Subject: Tracked robot to carry implements between crop rows

Hello,

We make small field machines for vegetable and vineyard growers and sell them through dealers. Growers want weeding and spraying done without a tractor, so we need a battery-powered tracked robot platform. We expect to build 100 a year. It sits in the middle of the market: cost matters, but so does a machine that dealers can repair.

It must stay within 650 mm wide, 1,300 mm long and 700 mm high, and weigh under 200 kg without an implement. Mean ground pressure must stay below 15 kPa when loaded. Down the middle we need 130 mm of clear height over a strip 120 mm wide.

It carries 80 kg on top or 30 kg on the rear mounts. It works at 2 km/h and climbs 20 degrees with the 80 kg aboard. Plan for 1,500 W of drive at 51.2 V, which our dealers' chargers suit, and 1.5 hours of work per charge.

Our implements have two 16 mm cross pins, 326 mm apart between centres, and a 30 mm square top bar 190 mm above them. They draw up to 10 A at 24 V. If a tine snags at ground level, the rear mounts must hold the tracks' full rated pull.

Expect rain, dust, mud and stones in the tracks; we ask for IP54. One failed component must not defeat the emergency stop. The robot must hold on that slope without power, yet a dead one must be movable. A dealer should be able to change a track in the field with hand tools.

We have a general metalworking shop with machining, cutting, forming and welding. Around us are foundries, forges, moulders, extruders, spring makers, rubber and plastics converters, coaters and electronics assemblers.

Regards,
Product manager

The designer's answer:

**1. What the field asks of the machine**

I plan for 150 kg of robot and 80 kg of load, so 230 × 9.81 = 2,256 N on the ground. On 20 degrees the slope takes 772 N. Rolling resistance, assumed at a tenth of the load on the ground, adds 212 N, so the tracks must pull 984 N.

The hardest case for the rear frame is a snagged tine. The pins sit 383 mm above ground and the top bar 190.5 mm higher. A ground-level pull of 1,960 N therefore pushes the top mounts forward with 1,960 × 383 / 190.5 = 3,940 N, and pulls the lower ones back with 5,900 N. Each side takes half if the tine is central; in line with one mount, that side takes it all.

**2. A narrow hull between two tracks**

Bought rubber tracks, 150 mm wide, stand 354 mm apart between centres. With 640 mm on the ground, mean pressure is 2,256 N / (2 × 150 × 640 mm²) = 11.8 kPa.

The hull between them is 188 mm wide and holds the 160 mm wide battery low down. The alternative is to stand the battery on the deck. With the same electronics above it, the roof would rise to about 790 mm, over the 700 allowed.

Two 40 mm square tubes run right across, through the hull walls. They carry the outer track plates and the tensioners; the inner beams bolt to the hull walls beside them.

**3. Wheels held at both ends**

Each side has three 160 mm road wheels without suspension, which 2 km/h allows. If one wheel takes half the loaded robot, it sees 1,128 N. An axle cantilevered from the inner beam would bend by 1,128 N × 72 mm at its M16 thread, about 335 MPa. I hold each axle between a 5 mm inner beam and a 4 mm outer plate instead. The 20 mm axle then sees about 35 MPa: 564 N × 49 mm at each bearing. The price is a side plate that comes off for a track change: three domed nuts and two M8 screws.

**4. Getting 75 Nm out of a 182 mm wide space**

Each side has only 91 mm inside the hull, and a 750 W motor is 135 mm long, so a motor in line with the sprocket does not fit. A right-angle gearbox of 35:1 lets the motor stand up through the deck. The two hollow output shafts lie end to end with 3 mm between them.

- Torque: 2.4 Nm × 35 × 0.9 = 75 Nm a side, and 110 Nm at the driver's current limit.
- Pull: eight teeth at 60 mm pitch give a 76.4 mm pitch radius, so 2 × 75 / 0.0764 = 1,960 N.
- Speed: 3,000 rpm / 35 × 480 mm = 2.47 km/h.
- Holding: a spring-applied 4 Nm brake on each motor gives 140 Nm at the sprocket. The gearbox's rated 130 Nm governs: 1,700 N a track, against 772 N for the whole robot on the slope.

A 6 mm S355 plate welded into each hull wall takes the gearbox and, outside it, a housing with a 6205 bearing. That bearing carries the track's overhung pull close to the sprocket. A 10 mm pin drives the sprocket hub; with both pins drawn, a dead robot rolls.

**5. A tensioner that gives way to stones**

A plain screw would leave a caught stone to stretch the track or bend the fork, so a spring backs the screw. At peak torque in reverse, the idler is pushed back by 1,440 N × (1 + sin 15°) = 1,810 N. The spring is set to 35 mm × 56 N/mm = 1,960 N, so driving at the rated 75 Nm, which pushes with 1,235 N, does not move it. At peak, only 150 N are left for the track's own tension and the spring's tolerance; these are to be worked out before release, and the spring set tighter if they need more. A further 20 mm of recoil raises it to 3,080 N.

The fork slides 20 mm forward to take up wear and 80 mm back. Wound right back, its tips stand 6 mm behind the idler's rim, so the idler comes out sideways with the track.

**6. Carrying implements and roof loads**

The rear uprights stand at the edge of a 3 mm deck, which cannot hold them against bending. A tie across their tops and two slanting stays lead the push down to the deck beside the hull walls. The lower mounts have 16.5 mm holes at three positions; the top bar enters a 68 × 35 mm eye in each upper bracket.

The 80 kg screws to four flush M8 bosses. They stand in the first and last of five 20 mm tubes under the roof, so the 1.5 mm skin does not have to carry the load across the roof's width.

**7. Keeping water out and heat down**

The hood lifts off alone; a rear cover stays over the motors. Foam on joggled strips seals the seam between them. Filtered air enters at the nose and the rear panel, passes the gearboxes and leaves through a mat on the hull's tail. I estimate 550 W of heat in 120 m³/h, or 14 K, still to be tested.

**8. Power, cables and a stop with two paths**

A 51.2 V, 50 Ah pack feeds the motor driver through an 80 A fuse, an isolator and a contactor, in 10 mm² cable. The stop button has two contacts and a safety relay with two channels. One drops the contactor and, by a direct line past the microcontroller, the controller's brake switches; the other drops the driver's torque-off input, the brakes' supply and the implement relay. With the brakes on the second alone, its failure could let the robot roll on a slope. This way, either takes the power from tracks and implement and applies the brakes. As modelled, the first channel drops only the contactor; its line to the brake switches must still be added.

The implement has its own 24 V, 10 A converter behind the contactor. The hood's leads end in one plug. Charge and tool sockets differ in shell and keys.

With its pins drawn, a dead robot has no brakes. For slopes, a hand control therefore comes with each robot: a 24 V, 2 Ah battery with a 3 A fuse, and a push button that springs back, on a 3 m lead. With the isolator off and the hood lifted away, the brakes' two plugs go from the controller board into this control. It lifts the brakes only while the button is held, for 2 / (2 × 0.83) = 1.2 hours in all. A roof load has to come off first. The model doesn't have this hand control.

**Making 100 a year**

- Hull, plates, hood and brackets: laser-cut and folded sheet, which needs no tooling of its own. Inside bend radii are at least the stock thickness.
- Frame members: sawn tube, mostly S235, welded and powder coated.
- Road wheels and idlers: sand-cast A356, then turned. A billet for one road wheel would weigh 7.5 kg, and 800 wheels a year do not pay for a die. Casting asks for 2 degrees of draft and 3 mm radii.
- Shafts, hubs, axles and sleeves: turned; surfaces under seals are hardened and ground.
- Sliding liners: milled acetal.
- Bought: tracks, gearboxes, motors, brakes, bearings, seals, battery and switchgear.

**Assembly and service**

1. Weld and coat hull, deck and rear frame.
2. Fit bumper, vent, fans and sockets.
3. Lower the bench-built drives through the deck hatch; add shafts and bearing housings from outside.
4. Bolt on the inner beams; slide in the tensioners and wind the forks back.
5. Slide each track on from the side with its wheels lying in it; fit circlip, pin, top slider, axles and side plate; tension.
6. Strap in the battery, then fit electronics, cover and hood.
7. In the field, jack the robot up, remove the side plate, slider, drive pin and the hub's outer circlip, slacken the idler's nuts and wind the fork back. Track, sprocket and idler come off together; the road wheels stay.

**Check against the brief**

- Size: met; 562 × 1,133 × 615 mm over axle nuts, bumper, hitch and stop button.
- Mass under 200 kg: met on estimate. The plan is 150 kg, but the pieces at stock thicknesses add up to about 172, mainly through track frames and drives.
- Ground pressure: met; 11.8 kPa, or 12.9 at 172 kg. This is a mean, with higher peaks under the wheels.
- Middle clearance: met; 147 mm under the hull, over 144 mm between the inner axle nuts.
- Speed: met; 2.47 km/h.
- Slope: 1,960 N available against 984 N, or 1,078 N at 172 kg; grip on wet soil to be tested.
- Drive power and voltage: met; 2 × 750 W at 51.2 V.
- 1.5 hours: missed at unbroken full power, where 1,350 W at the sprockets, 550 W of heat and 240 W for the implement leave 2,560 / 2,140 = 1.2 hours; to be tested. Met up to a mean draw of 2,560 Wh / 1.5 h = 1,700 W. Is that enough for you, or should the pack grow to 2,140 × 1.5 / 51.2 = 63 Ah plus a reserve for ageing and extra heat, at more weight and cost? Built like the present one, it would be at least 500 × 63 / 50 = 630 mm long, so its cradle and the leads ahead of it would have to be laid out anew. The model doesn't have this larger pack.
- Payloads and snagged tine: strength not shown yet. Stresses in mounts, frame and welds are to be worked out before release, also for a tine in line with one mount; frame and welds then to be load-tested.
- Implement pins, bar and 24 V supply: met; 16.5 mm holes 326.4 mm apart, an eye 35 mm high for the 30 mm bar, 190.5 mm above them, and 10 A.
- IP54: to be tested.
- Emergency stop: not met as modelled, since the first channel alone can leave the brakes lifted. With its added line, either channel alone cuts the power and applies both brakes; to be tested on a slope with each channel held live in turn.
- Holding without power: met by calculation, 1,700 N a track against 772 N, or 845 N at 172 kg; brakes to be tested on each robot.
- Moving a dead robot: met, but with its pins drawn it has no brakes, so they are drawn on level ground only. On a slope they stay in, and the hand control lifts the brakes; the push needed to turn the gearboxes is to be measured.
- Track change: possible with hand tools; to be tried in mud.
- Cost: not costed.

Two weak spots remain. The high hitch and short ground contact mean that a level pull at the pins lifts the nose at about 150 × 9.81 × 320 / 383 = 1,230 N. The computer therefore lowers torque with slope and stops the tracks if the nose lifts. A loaded spot turn on turf may need up to 100 Nm a side, above the continuous rating, so it must be brief. At 172 kg it comes to 100 × 252 / 230 = 110 Nm, all that the driver gives, so either the mass comes down or the computer must turn a loaded robot in wider curves.

design.py (build123d, millimetres) builds the pieces and their assembly, and ends with product, the parts list, where each made piece names the folder of its shop programs. Its other words: bodies: what moves as one, the first standing still; joins: how the copies of a body hold; joints: a tree, each at 0 in the pose drawn; holds_by: the pair that keeps a setting, or hand, or load; stops: copies that meet at the end of a range; couples: gears, screws, belts and cables; rolls: how it runs on the floor; springs: their two ends; cables: drawn only; order: each copy with the way it comes from, and how far; show: about six seconds of the product at work; along: threaded on before the wire is fixed; carries: the load of its use; yearly: how many are made in a year; spec: the ratings, loads, sizes and flows of such a product; drives: what moves each axis; tools: tool points with their payload; unit: two parts of one bought reducer or screw. Part 1 of 4:

FILE: design.py
"""Tracked farm robot platform. The nose points to -y, the robot's left side is +x."""
import math

from build123d import *


# Stock: thickness and inside bend radius
SKIN, SKIN_R = 1.5, 2.5
PANEL, PANEL_R = 2, 2.5
PLATE, PLATE_R = 3, 3
GUARD, GUARD_R = 4, 5
FORK, FORK_R = 6, 10
BEAM, HEAVY = 5, 8
TUBE, TUBE_WALL, TUBE_R = 40, 3, 4.5
THIN_WALL, THIN_R = 2, 3
SMALL_TUBE = 35
EDGE_BREAK = 0.3  # brushed onto the cut edges of outside sheets that are too large for the tumbler
CLEAR = {3: 3.4, 4: 4.5, 5: 5.5, 6: 6.6, 8: 9, 10: 11, 12: 13, 16: 16.3}
PITCH = {3: 0.5, 4: 0.7, 5: 0.8, 6: 1, 8: 1.25, 10: 1.5, 12: 1.75, 16: 2}
CLINCH = {4: (5.4, 7.9, 2), 6: (8.7, 11, 4)}  # self-clinching nut: shank, body, height

# Axes of the running gear
TRACK_X = 177
WHEEL_R, WHEEL_Z, WHEEL_STEP = 80, 105, 320
WHEEL_YS = (-WHEEL_STEP, 0, WHEEL_STEP)
DRUM_R, DRIVE_Y, DRIVE_Z = 68, 395, 243
IDLER_R, IDLER_Y, IDLER_Z = 60, -380, 251

# Rubber track 150 x 60 x 37
TRACK_W, LINKS, LINK, TEETH = 150, 37, 60, 8
BAND, TREAD, TREADS, TREAD_PHASE, SHOULDER = 16, 9, 25, -0.4, 3
PITCH_R = TEETH * LINK / math.tau
CORD = PITCH_R - DRUM_R  # depth of the steel cords
CENTRE_GROOVE = 8
CROSS_GROOVE = [(0, 11), (24, 11), (46, -13), (76, -17), (76, 1), (50, -4), (28, 19), (0, 19)]
HORN_X, HORN_T, HORN_H, HORN_FOOT, HORN_TIP = 10, 10, 22, 36, 14
POCKET_W, POCKET_L, POCKET_DEEP, FLANK = 18, 34, 18, 30

# Hull and deck
HULL_X, HULL_FRONT, HULL_REAR, HULL_Z = 94, -488, 474, 147
DECK_Z, DECK_LIP = 380, 31
HULL_IN, HULL_H = HULL_X - PLATE, DECK_Z - PLATE - HULL_Z
HATCH_FRONT, HATCH_REAR = -420, 364
CROSS_Y, CROSS_Z = 150, HULL_Z + PLATE + TUBE / 2  # cross members behind the side plates' screws
CROSS_TOP = CROSS_Z + TUBE / 2
BOLT_Z, BOLT_SPAN = 172, 84
BEAM_BOLT_YS = [side * CROSS_Y + way * BOLT_SPAN / 2 for side in (-1, 1) for way in (-1, 1)]
RIVET_NUT_HOLE, RIVET_NUT_HEAD, RIVET_NUT_L, RIVET_NUT_THREAD = 7, 0.6, 11.9, 5.5  # blind rivet nut M5
PAD_L, PAD_H, PAD_RISE = 124, 52, 9
DRIVE_PLATE_L, DRIVE_PLATE_H, DRIVE_PLATE_T, DRIVE_PLATE_R = 155, 160, 6, 60
WEEP_D, WEEP_STEP = 5, 450  # a drain in each bay of the floor

# Wheel hubs: bearings 6204 against a centre shoulder, seals 30 x 52 x 7
BEARING_D, BEARING_OD, BEARING_W, BEARING_RING = 20, 47, 14, 28.6
HUB_R, HUB_HALF, SPACER_HALF = 31, 42, 16
BEARING_OUT = SPACER_HALF + BEARING_W
HUB_SHOULDER, HUB_SEAL, HUB_STEP = 41, 52, 34
SLEEVE_D, SLEEVE_BORE, SPACER_D, SEAL_W = 30, 20.2, 26, 7
RIM_IN, RIM_T, WEB = 23, 7, 9
WHEEL_HALF, IDLER_HALF = 69, HUB_HALF
SPOKES, SPOKE_W, CAST_R, DRAFT = 5, 16, 3, 2
AXLE_M, AXLE_THREAD, AXLE_FIT = 16, 23, 0.02
DOME_H, DOME_R, DOME_HEX, DOME_DEEP = 28, 11.5, 13, 20.5
WHEEL_SPAN, IDLER_SPAN = 72, 45  # from the track's middle to the plates

# Side plate, inner beam, bridge and central bracket
GUARD_LOW, GUARD_BEND, GUARD_FLAP, GUARD_FOLD = -23, 81, 29, 35
GUARD_FOOT, GUARD_END, GUARD_KNEE, GUARD_SHOULDER, GUARD_TOP, GUARD_ROUND = 344, 364, 24, 317, 285, 24
BEAM_END, BEAM_KNEE, BEAM_DIP, BEAM_EDGE, BEAM_ROUND = 345, 16, 40, 21, 14
BEAM_SLOT, BEAM_SLOT_YS, BEAM_SLOT_UP = (72, 36), (85, 225), 13
GUARD_X, BEAM_X = TRACK_X + WHEEL_SPAN, TRACK_X - WHEEL_SPAN
PAD_T = BEAM_X - BEAM - HULL_X
CAP_T, CAP_H = 10, 32
CROSS_L = 2 * (GUARD_X - CAP_T)
BRIDGE_W, BRIDGE_TOP, BRIDGE_WINDOW, BRIDGE_WINDOW_Y = 60, CROSS_TOP + HEAVY, (70, 30), -70
BRACKET_Y, BRACKET_X, BRACKET_W, BRACKET_TOP = 35, 53, 138, 284
ARCH_W, ARCH_TOP = 74, 241
FOOT, FOOT_HOLE = 42, 21
FOOT_SPAN = (BRACKET_W + ARCH_W) / 2
SLIDER_L, SLIDER_H, SLIDER_R = 48, 52, 10
SLIDER_T, SLIDER_SPAN, SLIDER_SCREW_Z = 20, 24, 271
SLIDER_Z = DRIVE_Z + DRUM_R - SLIDER_H / 2
SLIDER_SCREWS = [(side * SLIDER_SPAN / 2, SLIDER_SCREW_Z - SLIDER_Z) for side in (-1, 1)]

# Tensioner, measured rearward from the idler's axis
FORK_H, FORK_NOSE, YOKE, SHANK_END = 44, 14, 70, 303
TAKE_UP, SLACKEN = 20, 80  # wound right back, the fork stands clear of the idler
TENSION_M, NUT_SIDE, NUT_T, LOCKNUT_H, THIN_NUT_H = 16, 33, 20, 14.8, 8
GUIDE, LINER, LINER_L, LINER_R, BUSH_FLANGE = 50, 45, 23, 3.5, 3
BUSH_BORE, GLIDE_BORE = SMALL_TUBE + 0.8, NUT_SIDE + 0.4  # the liners' play takes the tubes' tolerances to EN 10219
BEAD_D, BEAD_DEEP, BUSH_SCREW_AT, BUSH_SCREW_SPAN = 16, 1.5, 10, 22
GUIDE_START = YOKE + FORK + SLACKEN + BUSH_FLANGE
STOP_AT, STOP_SLOT, STOP_M, STOP_HEAD = SHANK_END + NUT_T / 2, 17, 8, 13
STOP_WASHER_D, STOP_WASHER_T, STOP_WASHER_SPLIT = 12.7, 2, 0.3  # DIN 7980
RUN_OUT, COLLAR_T, COLLAR_D, SEAT_T, HEX_L, HEX_D, HEX_AF = 4, 6, 26, 5, 16, 13, 11
# 56 N/mm: 1960 N as fitted, against 1810 N on the idler at the drive's peak torque; 20 mm of recoil are left for a stone
SPRING_D, SPRING_WIRE, SPRING_COILS, SPRING_FREE, SPRING_L = 42, 7.5, 14, 185, 150
SCREW_TIP, COLLAR_AT = SHANK_END - TAKE_UP, SHANK_END + NUT_T + SLACKEN + RUN_OUT
SPRING_AT = COLLAR_AT + COLLAR_T + SEAT_T
GUIDE_END = SPRING_AT + SPRING_L
POST_W, LOCK_THREAD_AT, SCREW_END = 58, GUIDE_END - 5, SPRING_AT + SPRING_FREE + 32  # the locknut starts while the spring is still free
BRIDGE_FRONT, BRIDGE_REAR = -CROSS_Y - TUBE / 2, IDLER_Y + GUIDE_END + 2 * HEAVY

# Drive
RATIO, DRIVE_TILT = 35, 10
# Gearbox of size 50: hollow shaft 25 x 92, faces 87 apart, each with a pilot 70 and four M8 on a circle of 85
GEARBOX_HALF, QUILL_HALF, GEARBOX_PILOT, GEARBOX_CIRCLE, GEARBOX_FACE, GEARBOX_TAP = 43.5, 46, 70, 85, 100, 14
INPUT_OFFSET, GEARBOX_TOP, CASE_HALF, CASE_FRONT = 57, 132.5, 60, 95
GEARBOX_X = HULL_IN - GEARBOX_HALF
MOTOR_SIDE, MOTOR_L, MOTOR_FLANGE, MOTOR_PILOT, MOTOR_CIRCLE, MOTOR_SHAFT = 80, 135, 10, 70, 90, 19
MOTOR_PLUG_Z, MOTOR_PLUG_X, MOTOR_PLUG_OUT = 130, 12, 54
BRAKE_D, BRAKE_L, BRAKE_CIRCLE, BRAKE_BORE, BRAKE_LEAD_Z = 87, 42.3, 72, 14, 25
ENCODER_PLATE, ENCODER_PLUG_Z, ENCODER_PLUG_OUT, ENCODER_BORE = 1.5, 14, 34, 8
# Bearing housing, measured outward from the drive plate: bearing 6205, seal 30 x 47 x 7
HOUSING_X = HULL_IN + DRIVE_PLATE_T
HOUSING_D, HOUSING_FLANGE, HOUSING_BOSS, HOUSING_L, HOUSING_LIP = 110, 7, 68, 30, 3
SPIGOT_D, SPIGOT_L, PILOT_DEEP = 76, DRIVE_PLATE_T - 0.3, 2.7
SHAFT_BEARING_AT, SHAFT_BEARING_OD, SHAFT_BEARING_W, SHAFT_BEARING_RING = 3, 52, 15, 33.6
SHAFT_BEARING_OUT = SHAFT_BEARING_AT + SHAFT_BEARING_W
CLIP_D, CLIP_SLOT, CLIP_T = 55, 2.15, 2  # DIN 472
SHAFT_CLIP_D, SHAFT_CLIP_SLOT, SHAFT_CLIP_T = 23.9, 1.3, 1.2  # DIN 471
SHAFT_D, SHAFT_FIT, SHAFT_PRESS, HUB_FIT, SHAFT_IN, SHAFT_COLLAR, SHAFT_SEAL = 25, 0.02, 0.01, 0.05, 10, 30, 47
KEY_L, KEY_W, KEY_H, KEY_IN_SHAFT, KEY_IN_HUB = 50, 8, 7, 4, 3.3  # DIN 6885 A
SPROCKET_HALF, SPROCKET_PILOT, SPROCKET_FLANGE, SPROCKET_CIRCLE = 35, 44, 84, 64
PIN_D, PIN_L, PIN_HOLE, PIN_HOLE_AT, CLIP_WIRE = 10, 50, 3.2, 45.5, 2.5  # ISO 2341 B, with an R-clip DIN 11024
PIN_BORE, PIN_AT, HUB_END, HUB_FLOAT = 10.2, 48, 60, 0.2
TOOTH_T, TOOTH_H, TOOTH_PLAY, ROOT_R, TOOTH_ROUND, MUD_HOLE_R, MUD_HOLE_D = 15, 16, 2, 64, 3, 51, 14
DRUM_T, DRUM_RIM, DRUM_SPOKES, DRUM_SPOKE_W, BOLT_TURN = 12, 10, 4, 22, 45
O_RING_D, O_RING_CORD, O_GROOVE_W, O_GROOVE_DEEP = 98, 2, 2.7, 1.5

# Hood and rear cover, heights above the deck
HOOD_X, HOOD_H, BROW_Y, LEAN = 187.5, 225, -355, 43
NOSE_Y, NOSE_X, NOSE_SWEEP = -487, 108, 18
SEAM_LOW, SEAM_HIGH, SEAM_GAP, SEAM_LAP = 79, 292, 1, 16
LAP_FOOT, GASKET_BACK = 31, 4
COVER_REAR, ROOF_REAR, ROOF_LIP = 375, 495, 14
HOOD_IN, SKIN_OUT = HOOD_X - SKIN, SKIN + SKIN_R
GASKET_T, GASKET_FITTED = 1.5, 1.2  # solid rubber, as cut and as squeezed
FOAM_T, FOAM_FITTED, FOAM_W = 4, 2.8, 12  # closed-cell foam, as cut and as squeezed
SILL_UP, SILL_DOWN, SILL_STEP, SILL_KNEE = 18, 27, 5, 8
SILL_SCREW_Z, SILL_HOLE = -19, 7.5  # the holes leave room to set the seam
SILL_FRONT, SILL_SPLIT, SILL_REAR = -458, 244, COVER_REAR - TUBE
HOOD_SILL = (SILL_FRONT, SILL_SPLIT - 1, 4, 215)  # from, to, screws, their spacing
COVER_SILL = (SILL_SPLIT + 1, SILL_REAR, 2, 50)
DECK_X = HOOD_IN - SKIN - SILL_STEP
BOW, BOWS, BOW_STEP, BOWS_Y, BOW_L = 20, 5, 130, -60, 2 * (HOOD_X - SKIN_OUT)
BOSS_D, BOSS_L, BOSS_M, BOSS_TAP, BOSS_DRILL, BOSS_SPAN = 14, 20, 8, 13, 16, 300  # flush fixings for a load
TAIL_BOW_H, TAIL_BOW_L, TAIL_BOW_Y = 10, 336, 482
LIGHT_Z, LIGHT_H, LIGHT_X, LIGHT_R = 61, 18, 174, 6
DIFFUSER_T, DIFFUSER_LAP, LIGHT_WEB, LED_GAP, LED_T = 3, 3, 6, 5, 3

# On the sloping facet, measured down from the brow
DISPLAY_AT, DISPLAY_W, DISPLAY_H = 95, 205, 117
BUTTON_AT, BUTTON_HOLE, BUTTON_HEAD = 176, 19.2, 22
STOP_X, STOP_DOWN, STOP_HOLE, STOP_COLLAR = 158, 33, 22.3, 29.5
WINDOW_T, WINDOW_STEP, WINDOW_LAP, WINDOW_PLAY, WINDOW_FOAM, LCD_T = 6, 3.5, 6, 0.5, 3, 12
CLAMP_W, CLAMP_Y, CLAMP_X, CLAMP_END, STUD_X, LCD_SCREW_X = 24, 36, 111, 135, 125, 80

# Rear frame
ROOF_IN = DECK_Z + HOOD_H - SKIN
UPRIGHT_X, UPRIGHT_LOW, UPRIGHT_TOP = HOOD_IN - FOAM_FITTED - TUBE / 2, 350, ROOF_IN - FOAM_FITTED
UPRIGHT_Y, REAR_X, TIE_H = COVER_REAR - TUBE / 2, UPRIGHT_X - TUBE / 2, 20
PANEL_Y, GASKET_Y = COVER_REAR - THIN_R, SILL_REAR + FOAM_W / 2
EAR_X, EAR_L, EAR_H, EYE_AT, EYE_L, EYE_H = 171, 123, 60, 62, 68, 35
HITCH_Z, HITCH_L, HITCH_HOLE, HITCH_HOLES = 383, 148, 16.5, (59, 95, 131)  # for 16 mm hitch pins
PEG_AT, PEG_D, PEG_H, PEG_SPIGOT = 77, 9, 35, 6
PORT_HOLE, PORT_SCREWS, PORT_DEEP, PORT_FLANGE = 30, 46, 36, (38, 58, 6)
PORT_X, PORT_OUT = 122, 18
PORTS = {"Isolator": (PORT_X, 520), "Charge socket": (-PORT_X, 432), "Tool socket": (PORT_X, 432)}
STAY_X, STAY_LEAN, STAY_H = HULL_X + BOW / 2 + 1, 42, UPRIGHT_TOP - TIE_H - DECK_Z

# Aerial, under a flush plastic panel in the roof
AERIAL_Y, AERIAL_D, AERIAL_H, AERIAL_STUD, GLAND_Z = 424, 72, 15, 16, 554
GLAND_BORE, COAX_X = 10, 2
SHELF_W, SHELF_L, SHELF_Z = 100, 90, 584
RADOME_W, RADOME_L, RADOME_T, RADOME_LAP = 260, 82, 3, 6

# Cooling of the drives: in through the rear panel, down past motors and gearboxes, out through the hull's tail
DRIVE_FAN_Z, DRIVE_FAN_SIDE, DRIVE_FAN_T, DRIVE_FAN_SCREWS, DRIVE_FAN_BORE = 465, 120, 38, 105, 116
LOUVRE_T, LOUVRE_BASE, LOUVRE_MAT, LOUVRE_SLOTS = 18, 5, 8, 9
OUTLET_Z, OUTLET_L, OUTLET_W, OUTLET_SPAN, OUTLET_STEP, OUTLET_ROWS = 266, 70, 8, 76, 12, 11
MAT_W, MAT_H, MAT_T, MAT_FITTED, OUTLET_SCREWS, OUTLET_END = 164, 148, 15, 14, (130, 178), 98

# Bumper and vent
BUMPER_Y, BUMPER_Z, BUMPER_D, BUMPER_WALL, BUMPER_L = -560, 351, 25, 2.5, 386
LUG_X, LUG_T, LUG_L, LUG_H, LUG_R = 75, 10, 122, 70, 28
BUMPER_PLATE_H, BUMPER_PLATE_T, BUMPER_BOLT_Z, BUMPER_BOLTS, BUMPER_BOLT_STEP = 40, 15, 356, 4, 36
VENT_Z, VENT_W, VENT_H, VENT_T, VENT_R = 279, 134, 102, 38, 4
GRILLE_W, GRILLE_H, GRILLE_DEEP, SLOTS, SLOT_L, SLOT_W, SLOT_STEP = 114, 76, 3, 5, 110, 7, 13
FILTER_W, FILTER_H, FILTER_T, POCKET_R = 120, 78, 25, 7
VENT_SCREWS, VENT_SINK_D, VENT_SINK = (104, 89), 8, 4.5
DRAIN_D, DRAIN_SPAN, DRAIN_AT = 4, 70, FILTER_T - 3
FAN_SIDE, FAN_T, FAN_SCREWS, FAN_BORE = 80, 25, 71.5, 76.4
FAN_SLOTS, FAN_SLOT_W, FAN_SLOT_STEP = 9, 6, 8
CAMERA_X, CAMERA_Z, CAMERA_SCREWS, LENS_D = -78, 255, 36, 12

# Battery and electronics
BATTERY_Y, BATTERY_L, BATTERY_W, BATTERY_H = -60, 500, 160, 200
CUSHION_L, CUSHION_W, CUSHION_T, CUSHION_HOLE = 150, 30, 5, 12
CRADLE_Z, CRADLE_UP, CRADLE_SIDE_L, CRADLE_SCREW_X = CROSS_TOP + RIVET_NUT_HEAD, 40, 360, 55
PAD_NIP = 0.3
CRADLE_X, CRADLE_Y = BATTERY_W / 2 + FOAM_T - PAD_NIP, BATTERY_L / 2 + FOAM_T - PAD_NIP
BATTERY_Z = CRADLE_Z + PANEL + CUSHION_T
STRAP_YS = (BATTERY_Y - 150, BATTERY_Y + 150)
STRAP_H = BATTERY_Z + BATTERY_H + FOAM_FITTED - DECK_Z
STRAP_X, STRAP_END, STRAP_SCREW_X, MOUNT_X, MOUNT_H = 124, 164, 150, 100, 20
TRAY_W, TRAY_L, TRAY_Y = 330, 450, -75
TRAY_Z = DECK_Z + STRAP_H + PLATE + MOUNT_H
TRAY_TOP = TRAY_Z + PLATE
BOARD_AT, BOARD_L, BOARD_W, BOARD_T, BOARD_HOLES, STANDOFF = (-85, -55), 130, 80, 1.6, (120, 70), 10
BOARD_PLUGS = {"left brake": (-44, 32), "right brake": (-28, 32), "radio": (-12, 32), "battery": (14, 32), "driver": (36, 32), "tool": (49, 32),
               "computer": (-42, -32), "fan": (-28, -32), "hood": (-13, -32), "supply": (16, -32), "relay": (38, -32), "drive fan": (-54, -8)}
BATTERY_PLUGS = {"plus": (55, 232), "minus": (10, 232), "charge": (-20, 232), "data": (-55, 232)}
LANE_X, LANE_Z, SADDLE_YS, SADDLE_W = 156, TRAY_TOP + 36, (14, 139), 16
EAR, EAR_T, SOCKET, SOCKET_H = 6, 3, 12, 8
# Units on the tray: place, case, cooling fins, sockets on top
UNITS = {
    "Motor driver": ((0, 75), (140, 130, 36), 7, {"plus": (55, -53), "minus": (30, -53), "torque off": (0, -53), "data": (-55, -53), "left phases": (58, 53),
                                                 "left Hall": (34, 53), "left encoder": (12, 53), "right encoder": (-12, 53), "right phases": (-34, 53), "right Hall": (-58, 53)}),
    "Main fuse": ((137, 90), (26, 80, 26), 0, {"in": (0, 26), "out": (0, -26)}),
    "Contactor": ((120, -30), (50, 50, 56), 0, {"in": (15, 10), "out": (-15, 10), "coil": (15, -16), "mirror": (-15, -16)}),
    "Fuse block": ((114, 22), (36, 36, 22), 0, {"in": (10, 10), "converter": (10, -10), "precharge": (-10, -10)}),
    "Precharge unit": ((116, -80), (64, 22, 20), 0, {"in": (24, 0), "coil": (8, 0), "out": (-8, 0), "relay": (-24, 0)}),
    "Converter 24 V": ((110, -142), (74, 74, 32), 3, {"in": (20, 28), "link": (-20, 28), "out": (-20, -28)}),
    "Tool converter": ((0, -220), (74, 74, 32), 3, {"in": (24, 28), "out": (-24, 28)}),
    "Tool relay": ((0, -280), (64, 24, 26), 0, {"in": (-24, 0), "coil": (-8, 0), "mirror": (8, 0), "out": (24, 0)}),
    "Converter 12 V": ((4, -142), (64, 64, 26), 2, {"in": (20, 24), "out": (-20, -24)}),
    "Safety relay": ((35, -48), (46, 72, 48), 0, {"coil": (10, 24), "torque off": (-10, 24), "board": (-10, 0), "mirror": (10, 0), "stop": (10, -24), "tool": (-10, -24)}),
    "Computer": ((-106, -150), (88, 88, 40), 4, {"data": (-30, 30), "camera": (0, 35), "supply": (30, 35), "satellite": (-30, -35), "inertial": (0, -35), "display": (30, -35)}),
    "Inertial sensor": ((-134, 112), (36, 36, 18), 0, {"data": (0, 0)}),
    "Radio receiver": ((-136, 50), (30, 50, 16), 0, {"data": (0, -15), "aerial": (0, 15)}),
    "Satellite receiver": ((-100, -246), (60, 40, 18), 0, {"data": (10, 0), "aerial": (-20, 0)}),
    "Hood plug": ((100, -246), (66, 36, 24), 0, {"screen": (-24, 9), "board": (0, 9), "relay": (24, 9), "light": (-24, -9), "button": (-8, -9), "display": (8, -9), "stop": (24, -9)}),
}

UP = (Align.CENTER, Align.CENTER, Align.MIN)
DOWN = (Align.CENTER, Align.CENTER, Align.MAX)


def sin(degrees):
    return math.sin(math.radians(degrees))


def cos(degrees):
    return math.cos(math.radians(degrees))


def tan(degrees):
    return math.tan(math.radians(degrees))


def on_circle(diameter, count, start=0):
    return [(diameter / 2 * cos(start + 360 * k / count), diameter / 2 * sin(start + 360 * k / count)) for k in range(count)]


def in_row(count, step):
    return [(k - (count - 1) / 2) * step for k in range(count)]


def at_corners(width, height):
    return [(x, y) for x in in_row(2, width) for y in in_row(2, height)]


GEARBOX_BOLTS = on_circle(GEARBOX_CIRCLE, 4, 45)
ROOF_BOSSES = [(x, BOWS_Y + y) for x, y in at_corners(BOSS_SPAN, (BOWS - 1) * BOW_STEP)]


def both_sides(half):
    """The whole outline from its right half."""
    return [*half, *[(-x, y) for x, y in reversed(half)]]


def outline(points, plane=Plane.XY):
    with BuildSketch(plane) as sketch:
        Polygon(*points, align=None)
    return sketch.sketch


def folded(line, thickness, radius, plane):
    """Section of a folded sheet. One face follows the line, and the metal lies to its left."""
    points = [Vector(p) for p in line]
    ways = [(b - a).normalized() for a, b in zip(points, points[1:])]
    lefts = [Vector(-way.Y, way.X) for way in ways]
    other = [p + (a + b) * (thickness / (1 + a.dot(b))) for p, a, b in zip(points, [lefts[0], *lefts], [*lefts, lefts[-1]])]
    with BuildSketch(plane) as section:
        Polygon(*points, *reversed(other), align=None)
        for near, far, a, b in zip(points[1:], other[1:], ways, ways[1:]):
            outer, inner = (near, far) if a.cross(b).Z > 0 else (far, near)
            fillet(section.vertices().sort_by_distance(outer)[0], radius + thickness)
            fillet(section.vertices().sort_by_distance(inner)[0], radius)
    return section.sketch


def cut_edges(sheet, thickness):
    """Where the two faces of a sheet meet its cut sides."""
    normals = {}
    for face in sheet.faces():
        for edge in face.edges():
            normals.setdefault(edge, []).append(face.normal_at(edge @ 0.5))
    return ShapeList(edge for edge, ways in normals.items() if ways[0].dot(ways[-1]) < 0.5 and abs(edge.length - thickness) > 0.01)


def box_section(width, height, wall, radius):
    with BuildSketch() as section:
        RectangleRounded(width, height, radius)
        RectangleRounded(width - 2 * wall, height - 2 * wall, radius - wall, mode=Mode.SUBTRACT)
    return section.sketch


def keyed_bore(diameter, width, depth, plane=Plane.XY):
    """A bore with its keyway toward the plane's x."""
    with BuildSketch(plane) as bore:
        Circle(diameter / 2)
        Rectangle(diameter / 2 + depth, width, align=(Align.MIN, Align.CENTER))
    return bore.sketch


# ---------------------------------------------------------------- Hull and rear frame

def make_hull_belly(brushed=True):
    """Front, floor and rear of the hull. Origin: the underside, above the middle axle."""
    line = [(HULL_FRONT, HULL_H), (HULL_FRONT, 0), (HULL_REAR, 0), (HULL_REAR, HULL_H)]
    with BuildPart() as belly:
        extrude(folded(line, PLATE, PLATE_R, Plane.YZ.offset(-HULL_IN)), 2 * HULL_IN)
        with BuildSketch(Plane.XZ.offset(-HULL_FRONT)):
            with Locations((0, VENT_Z - HULL_Z)):
                Circle(FAN_BORE / 2)
                with GridLocations(FAN_SCREWS, FAN_SCREWS, 2, 2):
                    Circle(3 / 2)
                with GridLocations(*VENT_SCREWS, 2, 2):
                    Circle(CLINCH[4][0] / 2)
            with Locations((CAMERA_X, CAMERA_Z - HULL_Z)):
                Circle(LENS_D / 2 + 0.2)
                with GridLocations(0, CAMERA_SCREWS, 1, 2):
                    Circle(3 / 2)
            with Locations((0, BUMPER_BOLT_Z - HULL_Z)), GridLocations(BUMPER_BOLT_STEP, 0, BUMPER_BOLTS, 1):
                Circle(CLEAR[10] / 2)
        extrude(amount=-PLATE, mode=Mode.SUBTRACT)
        with BuildSketch(Plane.XZ.offset(-HULL_REAR)), Locations((0, OUTLET_Z - HULL_Z)):
            with GridLocations(OUTLET_SPAN, OUTLET_STEP, 2, OUTLET_ROWS):
                SlotOverall(OUTLET_L, OUTLET_W)
            with GridLocations(*OUTLET_SCREWS, 2, 2):
                Circle(CLINCH[4][0] / 2)
        extrude(amount=PLATE, mode=Mode.SUBTRACT)
        with GridLocations(0, WEEP_STEP, 1, 3):
            Hole(WEEP_D / 2)
        if brushed:
            chamfer(cut_edges(belly.part, PLATE), EDGE_BREAK)
    return belly.part


def drive_corner():
    """The lower rear corner of the hull's side, which the drive plate fills."""
    with BuildSketch() as corner:
        with Locations((HULL_REAR, 0)):
            Rectangle(DRIVE_PLATE_L, DRIVE_PLATE_H, align=(Align.MAX, Align.MIN))
        fillet(corner.vertices().sort_by_distance((HULL_FRONT, HULL_H))[0], DRIVE_PLATE_R)
    return corner.sketch


def make_hull_wall(brushed=True):
    with BuildPart() as wall:
        with BuildSketch() as flat:
            with Locations((HULL_FRONT, 0)):
                Rectangle(HULL_REAR - HULL_FRONT, HULL_H, align=Align.MIN)
            fillet(flat.vertices().group_by(Axis.Y)[0], PLATE + PLATE_R)
            with Locations((0, CROSS_Z - HULL_Z)), GridLocations(2 * CROSS_Y, 0, 2, 1):
                RectangleRounded(TUBE + 0.4, TUBE + 0.4, THIN_R, mode=Mode.SUBTRACT)
            with Locations([(y, BOLT_Z - HULL_Z) for y in BEAM_BOLT_YS]):
                Circle(CLEAR[12] / 2, mode=Mode.SUBTRACT)
            add(drive_corner(), mode=Mode.SUBTRACT)
        extrude(amount=PLATE)
        if brushed:
            chamfer(cut_edges(wall.part, PLATE), EDGE_BREAK)
    return wall.part


def make_drive_plate():
    """Carries gearbox and bearing housing. It is welded into the wall from both sides, and the seam is dressed flush inside"""
    with BuildPart() as plate:
        with BuildSketch() as flat:
            add(drive_corner())
            fillet(flat.vertices().sort_by_distance((HULL_REAR, 0))[0], PLATE + PLATE_R)
            with Locations((DRIVE_Y, DRIVE_Z - HULL_Z)):
                Circle(SPIGOT_D / 2 + 0.3, mode=Mode.SUBTRACT)
                with PolarLocations((GEARBOX_CIRCLE - CLEAR[8]) / 2, 4, 45 + DRIVE_TILT):
                    SlotCenterToCenter(CLEAR[8], CLEAR[8], mode=Mode.SUBTRACT)
        extrude(amount=DRIVE_PLATE_T)
    return plate.part


def sill_screw_ys(sill):
    start, end, count, step = sill
    return [(start + end) / 2 + y for y in in_row(count, step)]


def make_deck(brushed=True):
    """Deck with the battery hatch and a lip down each side. Origin: its top face."""
    line = [(DECK_X, -DECK_LIP), (DECK_X, 0), (-DECK_X, 0), (-DECK_X, -DECK_LIP)]
    flat_x = DECK_X - 3 * PLATE
    half = [(NOSE_X, HULL_FRONT), (flat_x, HULL_FRONT + (flat_x - NOSE_X) * tan(NOSE_SWEEP)), (flat_x, SILL_REAR),
            (REAR_X, SILL_REAR), (REAR_X, COVER_REAR), (HULL_X, COVER_REAR), (HULL_X, HULL_REAR)]
    with BuildPart() as deck:
        extrude(folded(line, PLATE, PLATE_R, Plane.XZ.offset(-SILL_REAR)), SILL_REAR - SILL_FRONT)
        extrude(outline(both_sides(half)), -PLATE)
        with BuildSketch():
            with Locations((0, (HATCH_FRONT + HATCH_REAR) / 2)):
                RectangleRounded(2 * HULL_IN, HATCH_REAR - HATCH_FRONT, PLATE)
            with Locations([(side * STRAP_SCREW_X, y) for side in (1, -1) for y in STRAP_YS]):
                Circle(CLINCH[6][0] / 2)
        extrude(amount=-PLATE, mode=Mode.SUBTRACT)
        with BuildSketch(Plane.YZ):
            with Locations([(y, SILL_SCREW_Z) for y in sill_screw_ys(HOOD_SILL) + sill_screw_ys(COVER_SILL)]):
                Circle(CLINCH[6][0] / 2)
        extrude(amount=DECK_X, both=True, mode=Mode.SUBTRACT)
        if brushed:
            chamfer(cut_edges(deck.part, PLATE), EDGE_BREAK)
    return deck.part


def make_cross_member():
    with BuildPart() as member:
        extrude(box_section(TUBE, TUBE, THIN_WALL, THIN_R), CROSS_L / 2, both=True)
        with BuildSketch(Plane.ZX), GridLocations(2 * CRADLE_SCREW_X, 0, 2, 1):
            Circle(RIVET_NUT_HOLE / 2)
        extrude(amount=TUBE, mode=Mode.SUBTRACT)
    return member.part


def make_member_cap():
    """Closes a cross member but for a vent above and a drain below, and takes the side plate's screw."""
    with BuildPart() as cap:
        with BuildSketch():
            RectangleRounded(TUBE, CAP_H, THIN_R)
            with Locations((0, BOLT_Z - CROSS_Z)):
                Circle(8 / 2, mode=Mode.SUBTRACT)
        extrude(amount=CAP_T)
    return cap.part


def make_beam_pad():
    with BuildPart() as pad:
        with BuildSketch():
            with Locations((0, PAD_RISE)):
                RectangleRounded(PAD_L, PAD_H, 6)
            RectangleRounded(TUBE + 1, TUBE + 1, 2, mode=Mode.SUBTRACT)
            with Locations((0, BOLT_Z - CROSS_Z)), GridLocations(BOLT_SPAN, 0, 2, 1):
                Circle(CLEAR[12] / 2, mode=Mode.SUBTRACT)
        extrude(amount=PAD_T)
    return pad.part


def make_upright():
    with BuildPart() as upright:
        extrude(box_section(TUBE, TUBE, THIN_WALL, THIN_R), UPRIGHT_TOP - UPRIGHT_LOW)
    return upright.part


def make_rear_tie():
    with BuildPart() as tie:
        extrude(box_section(TUBE, TIE_H, THIN_WALL, THIN_R), REAR_X, both=True)
        with BuildSketch(Plane.XZ):
            Circle(5 / 2)  # vent for welding
        extrude(amount=TIE_H, mode=Mode.SUBTRACT)
    return tie.part


STAY_L = STAY_H / cos(STAY_LEAN)


def make_rear_stay():
    """Leads an implement's pitching moment from the tie down into the hull's wall"""
    ends = [(y, way * STAY_L / 2 + y * tan(STAY_LEAN)) for y, way in ((-BOW, -1), (BOW, -1), (BOW, 1), (-BOW, 1))]
    with BuildPart() as stay:
        extrude(box_section(BOW, BOW, THIN_WALL, THIN_R), STAY_L, both=True)
        extrude(outline(ends, Plane.YZ), BOW, both=True, mode=Mode.INTERSECT)
        with BuildSketch(Plane.YZ):
            Circle(4 / 2)  # vent for welding
        extrude(amount=BOW, mode=Mode.SUBTRACT)
    return stay.part


def make_aerial_shelf():
    """Holds the aerial just under the roof, and is its ground plane"""
    with BuildPart() as shelf:
        with BuildSketch() as flat:
            Rectangle(SHELF_W, SHELF_L, align=(Align.CENTER, Align.MIN))
            fillet(flat.vertices().group_by(Axis.Y)[-1], 20)
            with Locations((0, AERIAL_Y - COVER_REAR)):
                Circle(CLEAR[16] / 2, mode=Mode.SUBTRACT)
        extrude(amount=PANEL)
    return shelf.part


def make_rear_panel():
    """Carries the sockets, the isolator, the drives' fan and the aerial's gland"""
    with BuildPart() as panel:
        with BuildSketch():
            Rectangle(2 * REAR_X, UPRIGHT_TOP - TIE_H - DECK_Z, align=(Align.CENTER, Align.MIN))
            with Locations((0, DRIVE_FAN_Z - DECK_Z)):
                Circle(DRIVE_FAN_BORE / 2, mode=Mode.SUBTRACT)
                with GridLocations(DRIVE_FAN_SCREWS, DRIVE_FAN_SCREWS, 2, 2):
                    Circle(CLINCH[4][0] / 2, mode=Mode.SUBTRACT)
            with Locations((0, GLAND_Z - DECK_Z)):
                Circle(CLEAR[16] / 2, mode=Mode.SUBTRACT)
            with Locations([(x, z - DECK_Z) for x, z in PORTS.values()]):
                Circle(PORT_HOLE / 2 + 0.2, mode=Mode.SUBTRACT)
                with GridLocations(0, PORT_SCREWS, 1, 2):
                    Circle(CLINCH[4][0] / 2, mode=Mode.SUBTRACT)
        extrude(amount=PANEL)
    return panel.part


def make_socket_gasket():
    with BuildPart() as gasket:
        with BuildSketch():
            RectangleRounded(*PORT_FLANGE)
            Circle(PORT_HOLE / 2, mode=Mode.SUBTRACT)
            with GridLocations(0, PORT_SCREWS, 1, 2):
                Circle(CLEAR[4] / 2, mode=Mode.SUBTRACT)
        extrude(amount=GASKET_T)
    return gasket.part


def make_outlet_filter():
    with BuildPart() as mat:
        with BuildSketch():
            RectangleRounded(MAT_W, MAT_H, 5)
        extrude(amount=MAT_T)
    return mat.part


def make_outlet_guard():
    """Holds the mat on the outside of the hull's tail, with a lip at each side"""
    lips = both_sides([(-MAT_W / 2, 0.5), (-MAT_W / 2, MAT_FITTED)])
    with BuildPart() as guard:
        extrude(folded(hat_line(MAT_H / 2, OUTLET_END, MAT_FITTED), SKIN, SKIN, Plane.YZ), MAT_W / 2 - SKIN_OUT, both=True)
        extrude(folded(lips, SKIN, SKIN, Plane.XZ), MAT_H / 2 - SKIN_OUT, both=True)
        with BuildSketch():
            with GridLocations(OUTLET_SPAN, OUTLET_STEP, 2, OUTLET_ROWS):
                SlotOverall(OUTLET_L, OUTLET_W)
            with GridLocations(*OUTLET_SCREWS, 2, 2):
                Circle(CLEAR[5] / 2)
        extrude(amount=2 * MAT_T, mode=Mode.SUBTRACT)
    return guard.part


def make_upper_bracket():
    """An implement's top bar hooks into the rectangular eye."""
    with BuildPart() as bracket:
        with BuildSketch() as flat:
            Rectangle(EAR_L, EAR_H, align=(Align.MIN, Align.CENTER))
            fillet(flat.vertices().group_by(Axis.X)[-1], 5)
            with Locations((EYE_AT, 0)):
                RectangleRounded(EYE_L, EYE_H, 5, mode=Mode.SUBTRACT)
        extrude(amount=HEAVY)
    return bracket.part


def make_hitch_tube():
    with BuildPart() as hitch:
        extrude(box_section(SMALL_TUBE, SMALL_TUBE, TUBE_WALL, TUBE_R), HITCH_L)
        with BuildSketch(Plane.YZ), Locations([(0, along) for along in HITCH_HOLES]):
            Circle(HITCH_HOLE / 2)
        extrude(amount=SMALL_TUBE, both=True, mode=Mode.SUBTRACT)
        with BuildSketch(Plane.ZX), Locations((PEG_AT, 0)):
            Circle(PEG_SPIGOT / 2)
        extrude(amount=SMALL_TUBE, mode=Mode.SUBTRACT)
    return hitch.part


PEG_PROFILE = [(PEG_D / 2 - 1.5, PEG_H), (PEG_D / 2, PEG_H - 3), (PEG_D / 2, 0), (PEG_SPIGOT / 2 - 0.1, 0),
               (PEG_SPIGOT / 2 - 0.1, 0.5 - TUBE_WALL), (PEG_SPIGOT / 2 - 0.6, -TUBE_WALL)]


def solid_of(profile):
    """The half section of a turned piece without a bore."""
    return outline([(0, profile[0][1]), *profile, (0, profile[-1][1])], Plane.XZ)


def make_hitch_peg():
    with BuildPart() as peg:
        revolve(solid_of(PEG_PROFILE))
    return peg.part


# ---------------------------------------------------------------- Bumper and air inlet

def make_bumper_tube():
    with BuildPart() as tube:
        Cylinder(BUMPER_D / 2, BUMPER_L)
        Hole(BUMPER_D / 2 - BUMPER_WALL)
    return tube.part


def make_bumper_lug():
    with BuildPart() as lug:
        with BuildSketch() as flat:
            Rectangle(LUG_L, LUG_H, align=(Align.MAX, Align.CENTER))
            fillet(flat.vertices().group_by(Axis.X)[0], LUG_R)
            with Locations((BUMPER_Y - HULL_FRONT, 0)):
                Circle(BUMPER_D / 2 + 0.2, mode=Mode.SUBTRACT)
        extrude(amount=LUG_T)
    return lug.part


def make_bumper_plate():
    with BuildPart() as plate:
        Box(2 * LUG_X, BUMPER_PLATE_H, BUMPER_PLATE_T, align=UP)
        with GridLocations(BUMPER_BOLT_STEP, 0, BUMPER_BOLTS, 1):
            Hole(10 / 2)
    return plate.part


def make_vent_block():
    """Ribbed air inlet with a pocket for the filter; it is screwed on from the front. Origin: the face on the hull."""
    with BuildPart() as vent:
        with BuildSketch():
            RectangleRounded(VENT_W, VENT_H, VENT_R)
        extrude(amount=VENT_T)
        chamfer(vent.edges().group_by(Axis.Z)[-1], 1)
        with BuildSketch():
            RectangleRounded(FILTER_W, FILTER_H, POCKET_R)
        extrude(amount=FILTER_T, mode=Mode.SUBTRACT)
        with BuildSketch(Plane.XY.offset(VENT_T)):
            RectangleRounded(GRILLE_W, GRILLE_H, POCKET_R)
        extrude(amount=-GRILLE_DEEP, mode=Mode.SUBTRACT)
        with BuildSketch(), GridLocations(0, SLOT_STEP, 1, SLOTS):
            SlotOverall(SLOT_L, SLOT_W)
        extrude(amount=VENT_T, mode=Mode.SUBTRACT)
        with Locations((0, 0, VENT_T)), GridLocations(*VENT_SCREWS, 2, 2):
            CounterBoreHole(CLEAR[4] / 2, VENT_SINK_D / 2, VENT_SINK)
        with BuildSketch(Plane.XZ), Locations((0, DRAIN_AT)), GridLocations(DRAIN_SPAN, 0, 2, 1):
            Circle(DRAIN_D / 2)  # rain leaves at the filter's front edge
        extrude(amount=VENT_H, mode=Mode.SUBTRACT)
    return vent.part


def make_fan_guard():
    with BuildPart() as guard:
        with BuildSketch():
            RectangleRounded(FAN_SIDE, FAN_SIDE, 3.5)
            with GridLocations(FAN_SCREWS, FAN_SCREWS, 2, 2):
                Circle(CLEAR[3] / 2, mode=Mode.SUBTRACT)
            for y in in_row(FAN_SLOTS, FAN_SLOT_STEP):
                with Locations((0, y)):
                    SlotOverall(math.sqrt(FAN_BORE ** 2 - 4 * y ** 2) - 2, FAN_SLOT_W, mode=Mode.SUBTRACT)
        extrude(amount=PANEL)
    return guard.part


def make_air_filter():
    with BuildPart() as mat:
        with BuildSketch():
            RectangleRounded(FILTER_W, FILTER_H, POCKET_R)
        extrude(amount=FILTER_T)
    return mat.part


# ---------------------------------------------------------------- Track frames

def make_side_plate(brushed=True):
    """Outer plate with its top folded in over the wheels. Origin: the middle axle, on the inner face."""
    reach = GUARD_R * tan(GUARD_FOLD / 2)
    knee, way = Vector(0, GUARD_BEND + reach, 0), Vector(0, cos(GUARD_FOLD), -sin(GUARD_FOLD))
    flap = Plane(knee + way * reach, (1, 0, 0), (0, sin(GUARD_FOLD), cos(GUARD_FOLD)))
    with BuildPart() as plate:
        with BuildSketch() as flat:
            Polygon(*both_sides([(GUARD_FOOT, GUARD_LOW), (GUARD_END, GUARD_KNEE), (GUARD_SHOULDER, GUARD_BEND)]), align=None)
            fillet(flat.vertices().filter_by_position(Axis.Y, GUARD_LOW, GUARD_KNEE), GUARD_ROUND)
            with GridLocations(WHEEL_STEP, 0, 3, 1):
                Circle(CLEAR[AXLE_M] / 2, mode=Mode.SUBTRACT)
            with Locations((0, BOLT_Z - WHEEL_Z)), GridLocations(2 * CROSS_Y, 0, 2, 1):
                Circle(CLEAR[8] / 2, mode=Mode.SUBTRACT)
        extrude(amount=GUARD)
        revolve(plate.faces().sort_by(Axis.Y)[-1], Axis((0, GUARD_BEND, -GUARD_R), (-1, 0, 0)), GUARD_FOLD)
        extrude(outline(both_sides([(GUARD_SHOULDER, 0), (GUARD_TOP, GUARD_FLAP)]), flap), GUARD)
        if brushed:
            chamfer(cut_edges(plate.part, GUARD), EDGE_BREAK)
    return plate.part


def make_inner_beam(brushed=True):
    """Carries the inner axle ends, and slips up round the cross members"""
    top = BOLT_Z - WHEEL_Z + BEAM_EDGE
    half = [(BEAM_END, GUARD_LOW), (BEAM_END, BEAM_KNEE), (BEAM_BOLT_YS[3] + BEAM_EDGE, top), (BEAM_BOLT_YS[2] - BEAM_EDGE, top), (BEAM_DIP, BEAM_DIP)]
    with BuildPart() as beam:
        with BuildSketch() as flat:
            Polygon(*both_sides(half), align=None)
            fillet(flat.vertices(), BEAM_ROUND)
            with Locations((0, CROSS_Z - WHEEL_Z + 10)), GridLocations(2 * CROSS_Y, 0, 2, 1):
                RectangleRounded(TUBE + 6, TUBE + 26, 6, mode=Mode.SUBTRACT)
            with GridLocations(WHEEL_STEP, 0, 3, 1):
                Circle(CLEAR[AXLE_M] / 2, mode=Mode.SUBTRACT)
            with Locations([(y, BOLT_Z - WHEEL_Z) for y in BEAM_BOLT_YS]):
                Circle(CLEAR[12] / 2, mode=Mode.SUBTRACT)
            with Locations(both_sides([(y, BEAM_SLOT_UP) for y in BEAM_SLOT_YS])):
                SlotOverall(*BEAM_SLOT, mode=Mode.SUBTRACT)
        extrude(amount=BEAM)
        if brushed:
            chamfer(cut_edges(beam.part, BEAM), EDGE_BREAK)
    return beam.part


def make_bridge():
    """Lies on both cross members and carries the tensioner, with an ear for each foot of the central bracket"""
    with BuildPart() as bridge:
        with BuildSketch() as flat:
            with Locations((0, BRIDGE_FRONT)):
                Rectangle(BRIDGE_W, BRIDGE_REAR - BRIDGE_FRONT, align=(Align.CENTER, Align.MIN))
            with Locations((0, BRACKET_Y)), GridLocations(0, FOOT_SPAN, 1, 2):
                Rectangle(BRACKET_X, (BRACKET_W - ARCH_W) / 2, align=(Align.MIN, Align.CENTER))
            fillet(flat.vertices(), 5)
            with Locations((0, BRIDGE_WINDOW_Y), (0, BRACKET_Y)):
                SlotOverall(*BRIDGE_WINDOW, rotation=90, mode=Mode.SUBTRACT)
            with Locations((BRACKET_X - FOOT_HOLE, BRACKET_Y)), GridLocations(0, FOOT_SPAN, 1, 2):
                Circle(8 / 2, mode=Mode.SUBTRACT)
        extrude(amount=HEAVY)
    return bridge.part


def make_central_bracket():
    """Stands on two feet and holds a slider under the top run; with that off, the track's horns pass over it. Origin: the foot of its outer face."""
    high, arch = BRACKET_TOP - BRIDGE_TOP, ARCH_TOP - BRIDGE_TOP
    with BuildPart() as bracket:
        extrude(folded([(-FOOT, 0), (0, 0), (0, high)], GUARD, GUARD_R, Plane.XZ), BRACKET_W, both=True)
        with BuildSketch(Plane.YZ) as shape:
            Polygon(*both_sides([(ARCH_W / 2, arch), (ARCH_W / 2, -1), (BRACKET_W / 2, -1), (BRACKET_W / 2, high)]), align=None)
            fillet(shape.vertices().filter_by_position(Axis.Y, arch, high), 5)
            with Locations((0, SLIDER_SCREW_Z - BRIDGE_TOP)), GridLocations(SLIDER_SPAN, 0, 2, 1):
                Circle(CLEAR[6] / 2, mode=Mode.SUBTRACT)
        extrude(amount=-FOOT, mode=Mode.INTERSECT)
        with Locations((-FOOT_HOLE, 0, 0)), GridLocations(0, FOOT_SPAN, 1, 2):
            Hole(CLEAR[8] / 2, GUARD)
    return bracket.part


def make_track_slider():
    with BuildPart() as slider:
        with BuildSketch():
            RectangleRounded(SLIDER_L, SLIDER_H, SLIDER_R)
            with Locations(SLIDER_SCREWS):
                Circle(6 / 2, mode=Mode.SUBTRACT)
        extrude(amount=SLIDER_T)
    return slider.part


# ---------------------------------------------------------------- Wheels

HUB_BORE = BEARING_OD - 0.02  # M7 seat for bearing 6204
# One end of the bore: the seal's seat, the bearing's seat and the shoulder, each with its lead-in
HUB_SEATS = [(HUB_SEAL / 2 + 0.8, HUB_HALF), (HUB_SEAL / 2, HUB_HALF - 1), (HUB_SEAL / 2, HUB_STEP), (HUB_BORE / 2 + 0.6, HUB_STEP),
             (HUB_BORE / 2, HUB_STEP - 1), (HUB_BORE / 2, SPACER_HALF), (HUB_SHOULDER / 2, SPACER_HALF)]


def cast_wheel(radius, half, stock=0):
    """Twin rims on one hub as the sand gives them, with stock on the faces that are turned."""
    floor, rim_end, hub_end = RIM_IN + WEB, half + stock, HUB_HALF + stock
    side = [(HUB_R + 2, RIM_IN), (radius + stock + bool(stock) * (rim_end - RIM_IN) * tan(DRAFT / 2), RIM_IN), (radius + stock, rim_end), (radius - RIM_T + stock * tan(DRAFT), rim_end),
            (radius - RIM_T - (half - floor) * tan(DRAFT), floor), (HUB_R + (HUB_HALF - floor) * tan(DRAFT), floor),
            (HUB_R - stock * tan(DRAFT), hub_end), (0, hub_end)]
    with BuildSketch(Plane.XY.offset(RIM_IN)) as windows:
        Circle(WHEEL_R - RIM_T - CAST_R - 2)
        Circle(HUB_R + CAST_R + 3, mode=Mode.SUBTRACT)
        with PolarLocations(WHEEL_R / 2, SPOKES):
            Rectangle(WHEEL_R, SPOKE_W, mode=Mode.SUBTRACT)
        fillet(windows.vertices(), 2 * CAST_R)
    with BuildPart() as wheel:
        with BuildSketch(Plane.XZ) as section:
            Polygon(*side, *[(r, -z) for r, z in reversed(side)], align=None)
            fillet(section.vertices().filter_by(lambda v: abs(v.Y) < floor + 1 and v.X < radius - 1), CAST_R)
        revolve()
        if radius == WHEEL_R:
            sand = extrude(windows.sketch, WEB, taper=-DRAFT, mode=Mode.SUBTRACT)
            mirror(sand, Plane.XY, mode=Mode.SUBTRACT)
    return wheel.part


def turned_wheel(radius, half):
    with BuildPart() as wheel:
        add(cast_wheel(radius, half))
        revolve(solid_of([*HUB_SEATS, *[(r, -z) for r, z in reversed(HUB_SEATS)]]), mode=Mode.SUBTRACT)
        circles = wheel.edges().filter_by(GeomType.CIRCLE)
        chamfer(circles.filter_by(lambda e: e.radius > radius - 0.01 and abs(e.center().Z) > half - 0.01), 1)
    return wheel.part


def make_road_wheel():
    return turned_wheel(WHEEL_R, WHEEL_HALF)


def make_idler():
    return turned_wheel(IDLER_R, IDLER_HALF)


def axle_profile(span):
    """The shoulders lie just short of the plates, so that the nuts clamp sleeves and inner rings."""
    seat, thread, end = (BEARING_D - AXLE_FIT) / 2, AXLE_M / 2, span + AXLE_THREAD
    side = [(thread - 1.5, end), (thread, end - 1.5), (thread, span - 0.5), (seat - 0.6, span - 0.5), (seat - 0.1, span - 1.5),
            (seat - 0.1, BEARING_OUT + 3), (seat, BEARING_OUT + 2)]
    return [*side, *[(r, -z) for r, z in reversed(side)]]


def make_wheel_axle():
    with BuildPart() as axle:
        revolve(solid_of(axle_profile(WHEEL_SPAN)))
    return axle.part


def make_idler_axle():
    with BuildPart() as axle:
        revolve(solid_of(axle_profile(IDLER_SPAN)))
    return axle.part


SPACER = (SPACER_D, 2 * SPACER_HALF, 0.5)  # diameter, length, chamfer
WHEEL_SLEEVE = (SLEEVE_D, WHEEL_SPAN - BEARING_OUT, 1)
IDLER_SLEEVE = (SLEEVE_D, IDLER_SPAN - BEARING_OUT, 1)


def bush(diameter, length, edge):
    with BuildPart() as part:
        Cylinder(diameter / 2, length, align=UP)
        chamfer(part.edges().filter_by(GeomType.CIRCLE), edge)
        Hole(SLEEVE_BORE / 2)
        chamfer(part.edges().filter_by(GeomType.CIRCLE).group_by(SortBy.RADIUS)[0], 0.5)
    return part.part


def make_bearing_spacer():
    return bush(*SPACER)


def make_wheel_sleeve():
    return bush(*WHEEL_SLEEVE)


def make_idler_sleeve():
    return bush(*IDLER_SLEEVE)

# ---------------------------------------------------------------- Tensioner: z runs rearward from the idler's axis, y is up

def make_idler_fork():
    out, back = IDLER_SPAN + FORK, YOKE + FORK
    line = [(out, 0), (out, back), (-out, back), (-out, 0)]
    with BuildPart() as fork:
        extrude(folded(line, FORK, FORK_R, Plane.XZ.offset(-FORK_H / 2)), FORK_H)
        with BuildSketch(Plane.YZ.offset(IDLER_SPAN), Plane.YZ.offset(-out)):
            RectangleRounded(FORK_H, 2 * FORK_NOSE, 8)
        extrude(amount=FORK)
        with BuildSketch(Plane.YZ):  # open to the front; the track's pull keeps the axle home
            SlotCenterPoint((0, -FORK_H), (0, 0), CLEAR[AXLE_M])
        extrude(amount=out, both=True, mode=Mode.SUBTRACT)
    return fork.part


def make_fork_shank():
    """Its seams to the yoke and the nut are dressed flush, so that it slides right home."""
    with BuildPart() as shank:
        extrude(box_section(SMALL_TUBE, SMALL_TUBE, THIN_WALL, THIN_R), SHANK_END - YOKE - FORK)
    return shank.part


def make_shank_nut():
    with BuildPart() as nut:
        with BuildSketch():
            RectangleRounded(NUT_SIDE, NUT_SIDE, 4)
            Circle(TENSION_M / 2, mode=Mode.SUBTRACT)
        extrude(amount=NUT_T)
        with BuildSketch(Plane.YZ), Locations((0, NUT_T / 2)):
            Circle(STOP_M / 2)
        extrude(amount=NUT_SIDE, mode=Mode.SUBTRACT)
    return nut.part


BEAD_X = BEAD_DEEP - (LINER + BEAD_D) / 2


def liner(bore, flange=0):
    """A square acetal sleeve between shank and guide, with a groove that clears the tube's weld bead."""
    with BuildPart() as sleeve:
        with BuildSketch():
            RectangleRounded(LINER, LINER, LINER_R)
        extrude(amount=LINER_L)
        if flange:
            with BuildSketch():
                RectangleRounded(GUIDE, GUIDE, LINER_R)
            extrude(amount=flange)
        with BuildSketch():
            RectangleRounded(bore, bore, LINER_R)
        extrude(amount=LINER_L, mode=Mode.SUBTRACT)
        chamfer(sleeve.faces().sort_by(Axis.Z)[-1].outer_wire().edges(), 1)
        chamfer(sleeve.faces().sort_by(Axis.Z)[0].inner_wires()[0].edges(), 0.5)
        with Locations((BEAD_X, 0)):
            Hole(BEAD_D / 2)
    return sleeve.part


def make_guide_bush():
    """Lines the guide's mouth and wipes the shank; the tips of two screws keep it there."""
    with BuildPart() as guide_bush:
        add(liner(BUSH_BORE, BUSH_FLANGE))
        with BuildSketch(Plane.YZ), Locations((0, BUSH_FLANGE + BUSH_SCREW_AT)), GridLocations(BUSH_SCREW_SPAN, 0, 2, 1):
            Circle(CLEAR[4] / 2)
        extrude(amount=GUIDE, mode=Mode.SUBTRACT)
    return guide_bush.part


def make_shank_glide():
    """Sits on the shank's nut, round the head of the stop screw."""
    with BuildPart() as glide:
        add(liner(GLIDE_BORE))
        with BuildSketch(Plane.YZ), Locations((0, NUT_T / 2)):
            Circle((STOP_HEAD + 0.5) / 2)
        extrude(amount=GUIDE, mode=Mode.SUBTRACT)
    return glide.part


# The slot's front end stops the screw's head; rearward, the yoke meets the bush first
STOP_SLOT_L = TAKE_UP + SLACKEN + STOP_HEAD + 2
STOP_SLOT_AT = STOP_AT - TAKE_UP - STOP_HEAD / 2 + STOP_SLOT_L / 2 - GUIDE_START


def make_guide_tube():
    """Its weld bead lies opposite the slot."""
    with BuildPart() as guide:
        extrude(box_section(GUIDE, GUIDE, THIN_WALL, THIN_R), GUIDE_END - GUIDE_START)
        with BuildSketch(Plane.YZ):
            with Locations((0, STOP_SLOT_AT)):
                SlotOverall(STOP_SLOT_L, STOP_SLOT, rotation=90)
            with Locations((0, BUSH_SCREW_AT)), GridLocations(BUSH_SCREW_SPAN, 0, 2, 1):
                Circle(4 / 2)
        extrude(amount=GUIDE, mode=Mode.SUBTRACT)
    return guide.part


def make_guide_post():
    with BuildPart() as post:
        with BuildSketch():
            Polygon(*both_sides([(POST_W / 2, BRIDGE_TOP - IDLER_Z), (GUIDE / 2 + HEAVY, -GUIDE / 2), (GUIDE / 2 + HEAVY, -GUIDE / 4)]), align=None)
            RectangleRounded(GUIDE + 0.6, GUIDE, 2, mode=Mode.SUBTRACT)
        extrude(amount=HEAVY)
    return post.part


def make_spring_plate():
    with BuildPart() as plate:
        with BuildSketch() as flat:
            with Locations((0, BRIDGE_TOP - IDLER_Z)):
                Rectangle(POST_W, IDLER_Z - BRIDGE_TOP + POST_W / 2, align=(Align.CENTER, Align.MIN))
            fillet(flat.vertices().group_by(Axis.Y)[-1], 8)
            Circle(TENSION_M / 2 + 1, mode=Mode.SUBTRACT)
        extrude(amount=HEAVY)
    return plate.part


TENSION_PROFILE = [(r, along - COLLAR_AT) for r, along in [
    (HEX_D / 2 - 1, SCREW_END), (HEX_D / 2, SCREW_END - 1), (HEX_D / 2, SCREW_END - HEX_L), (TENSION_M / 2, SCREW_END - HEX_L - 1.5),
    (TENSION_M / 2, COLLAR_AT + COLLAR_T), (COLLAR_D / 2 - 0.5, COLLAR_AT + COLLAR_T), (COLLAR_D / 2, COLLAR_AT + COLLAR_T - 0.5),
    (COLLAR_D / 2, COLLAR_AT + 0.5), (COLLAR_D / 2 - 0.5, COLLAR_AT), (TENSION_M / 2, COLLAR_AT),
    (TENSION_M / 2, SCREW_TIP + 1.5), (TENSION_M / 2 - 1.5, SCREW_TIP)]]


def make_tension_screw():
    """M16 at both ends, a collar for the spring's seat, and a hexagon for an 11 mm socket or ring spanner."""
    with BuildPart() as screw:
        revolve(solid_of(TENSION_PROFILE))
        with BuildSketch(Plane.XY.offset(SCREW_END - COLLAR_AT)):
            Circle(HEX_D)
            RegularPolygon(HEX_AF / 2, 6, major_radius=False, mode=Mode.SUBTRACT)
        extrude(amount=2 - HEX_L, mode=Mode.SUBTRACT)
    return screw.part


def make_spring_seat():
    with BuildPart() as seat:
        Cylinder(SPRING_D / 2, SEAT_T, align=UP)
        Hole(CLEAR[TENSION_M] / 2)
    return seat.part


def make_recoil_spring():
    with BuildPart() as spring:
        Cylinder(SPRING_D / 2, SPRING_L, align=UP)
        Hole(SPRING_D / 2 - SPRING_WIRE)
    return spring.part


# ---------------------------------------------------------------- Sprocket and shaft: z runs outward from the track's middle

WALL_Z = HOUSING_X - TRACK_X
SHAFT_R, SEAT_R, JOURNAL_R = (SHAFT_D - SHAFT_FIT) / 2, (SHAFT_D + SHAFT_PRESS) / 2, (SHAFT_D - HUB_FIT) / 2
SHAFT_START, SHAFT_BACK, SHAFT_END, KEY_Z = SHAFT_IN - TRACK_X, WALL_Z + SHAFT_BEARING_OUT, HUB_END + 5, GEARBOX_X - TRACK_X
SHAFT_GROOVES = (WALL_Z + SHAFT_BEARING_AT - SHAFT_CLIP_SLOT, HUB_END + HUB_FLOAT)
SHAFT_PROFILE = [(JOURNAL_R - 1, SHAFT_END), (JOURNAL_R, SHAFT_END - 1), (JOURNAL_R, -SPROCKET_HALF), (SHAFT_COLLAR / 2 - 0.3, -SPROCKET_HALF),
                 (SHAFT_COLLAR / 2, -SPROCKET_HALF - 0.3), (SHAFT_COLLAR / 2, SHAFT_BACK + 1.5), (SHAFT_COLLAR / 2 - 0.5, SHAFT_BACK), (SEAT_R, SHAFT_BACK),
                 (SEAT_R, SHAFT_GROOVES[0] + 1), (SHAFT_R, SHAFT_GROOVES[0] + 0.3), (SHAFT_R, SHAFT_START + 3), (SHAFT_R - 1.2, SHAFT_START)]
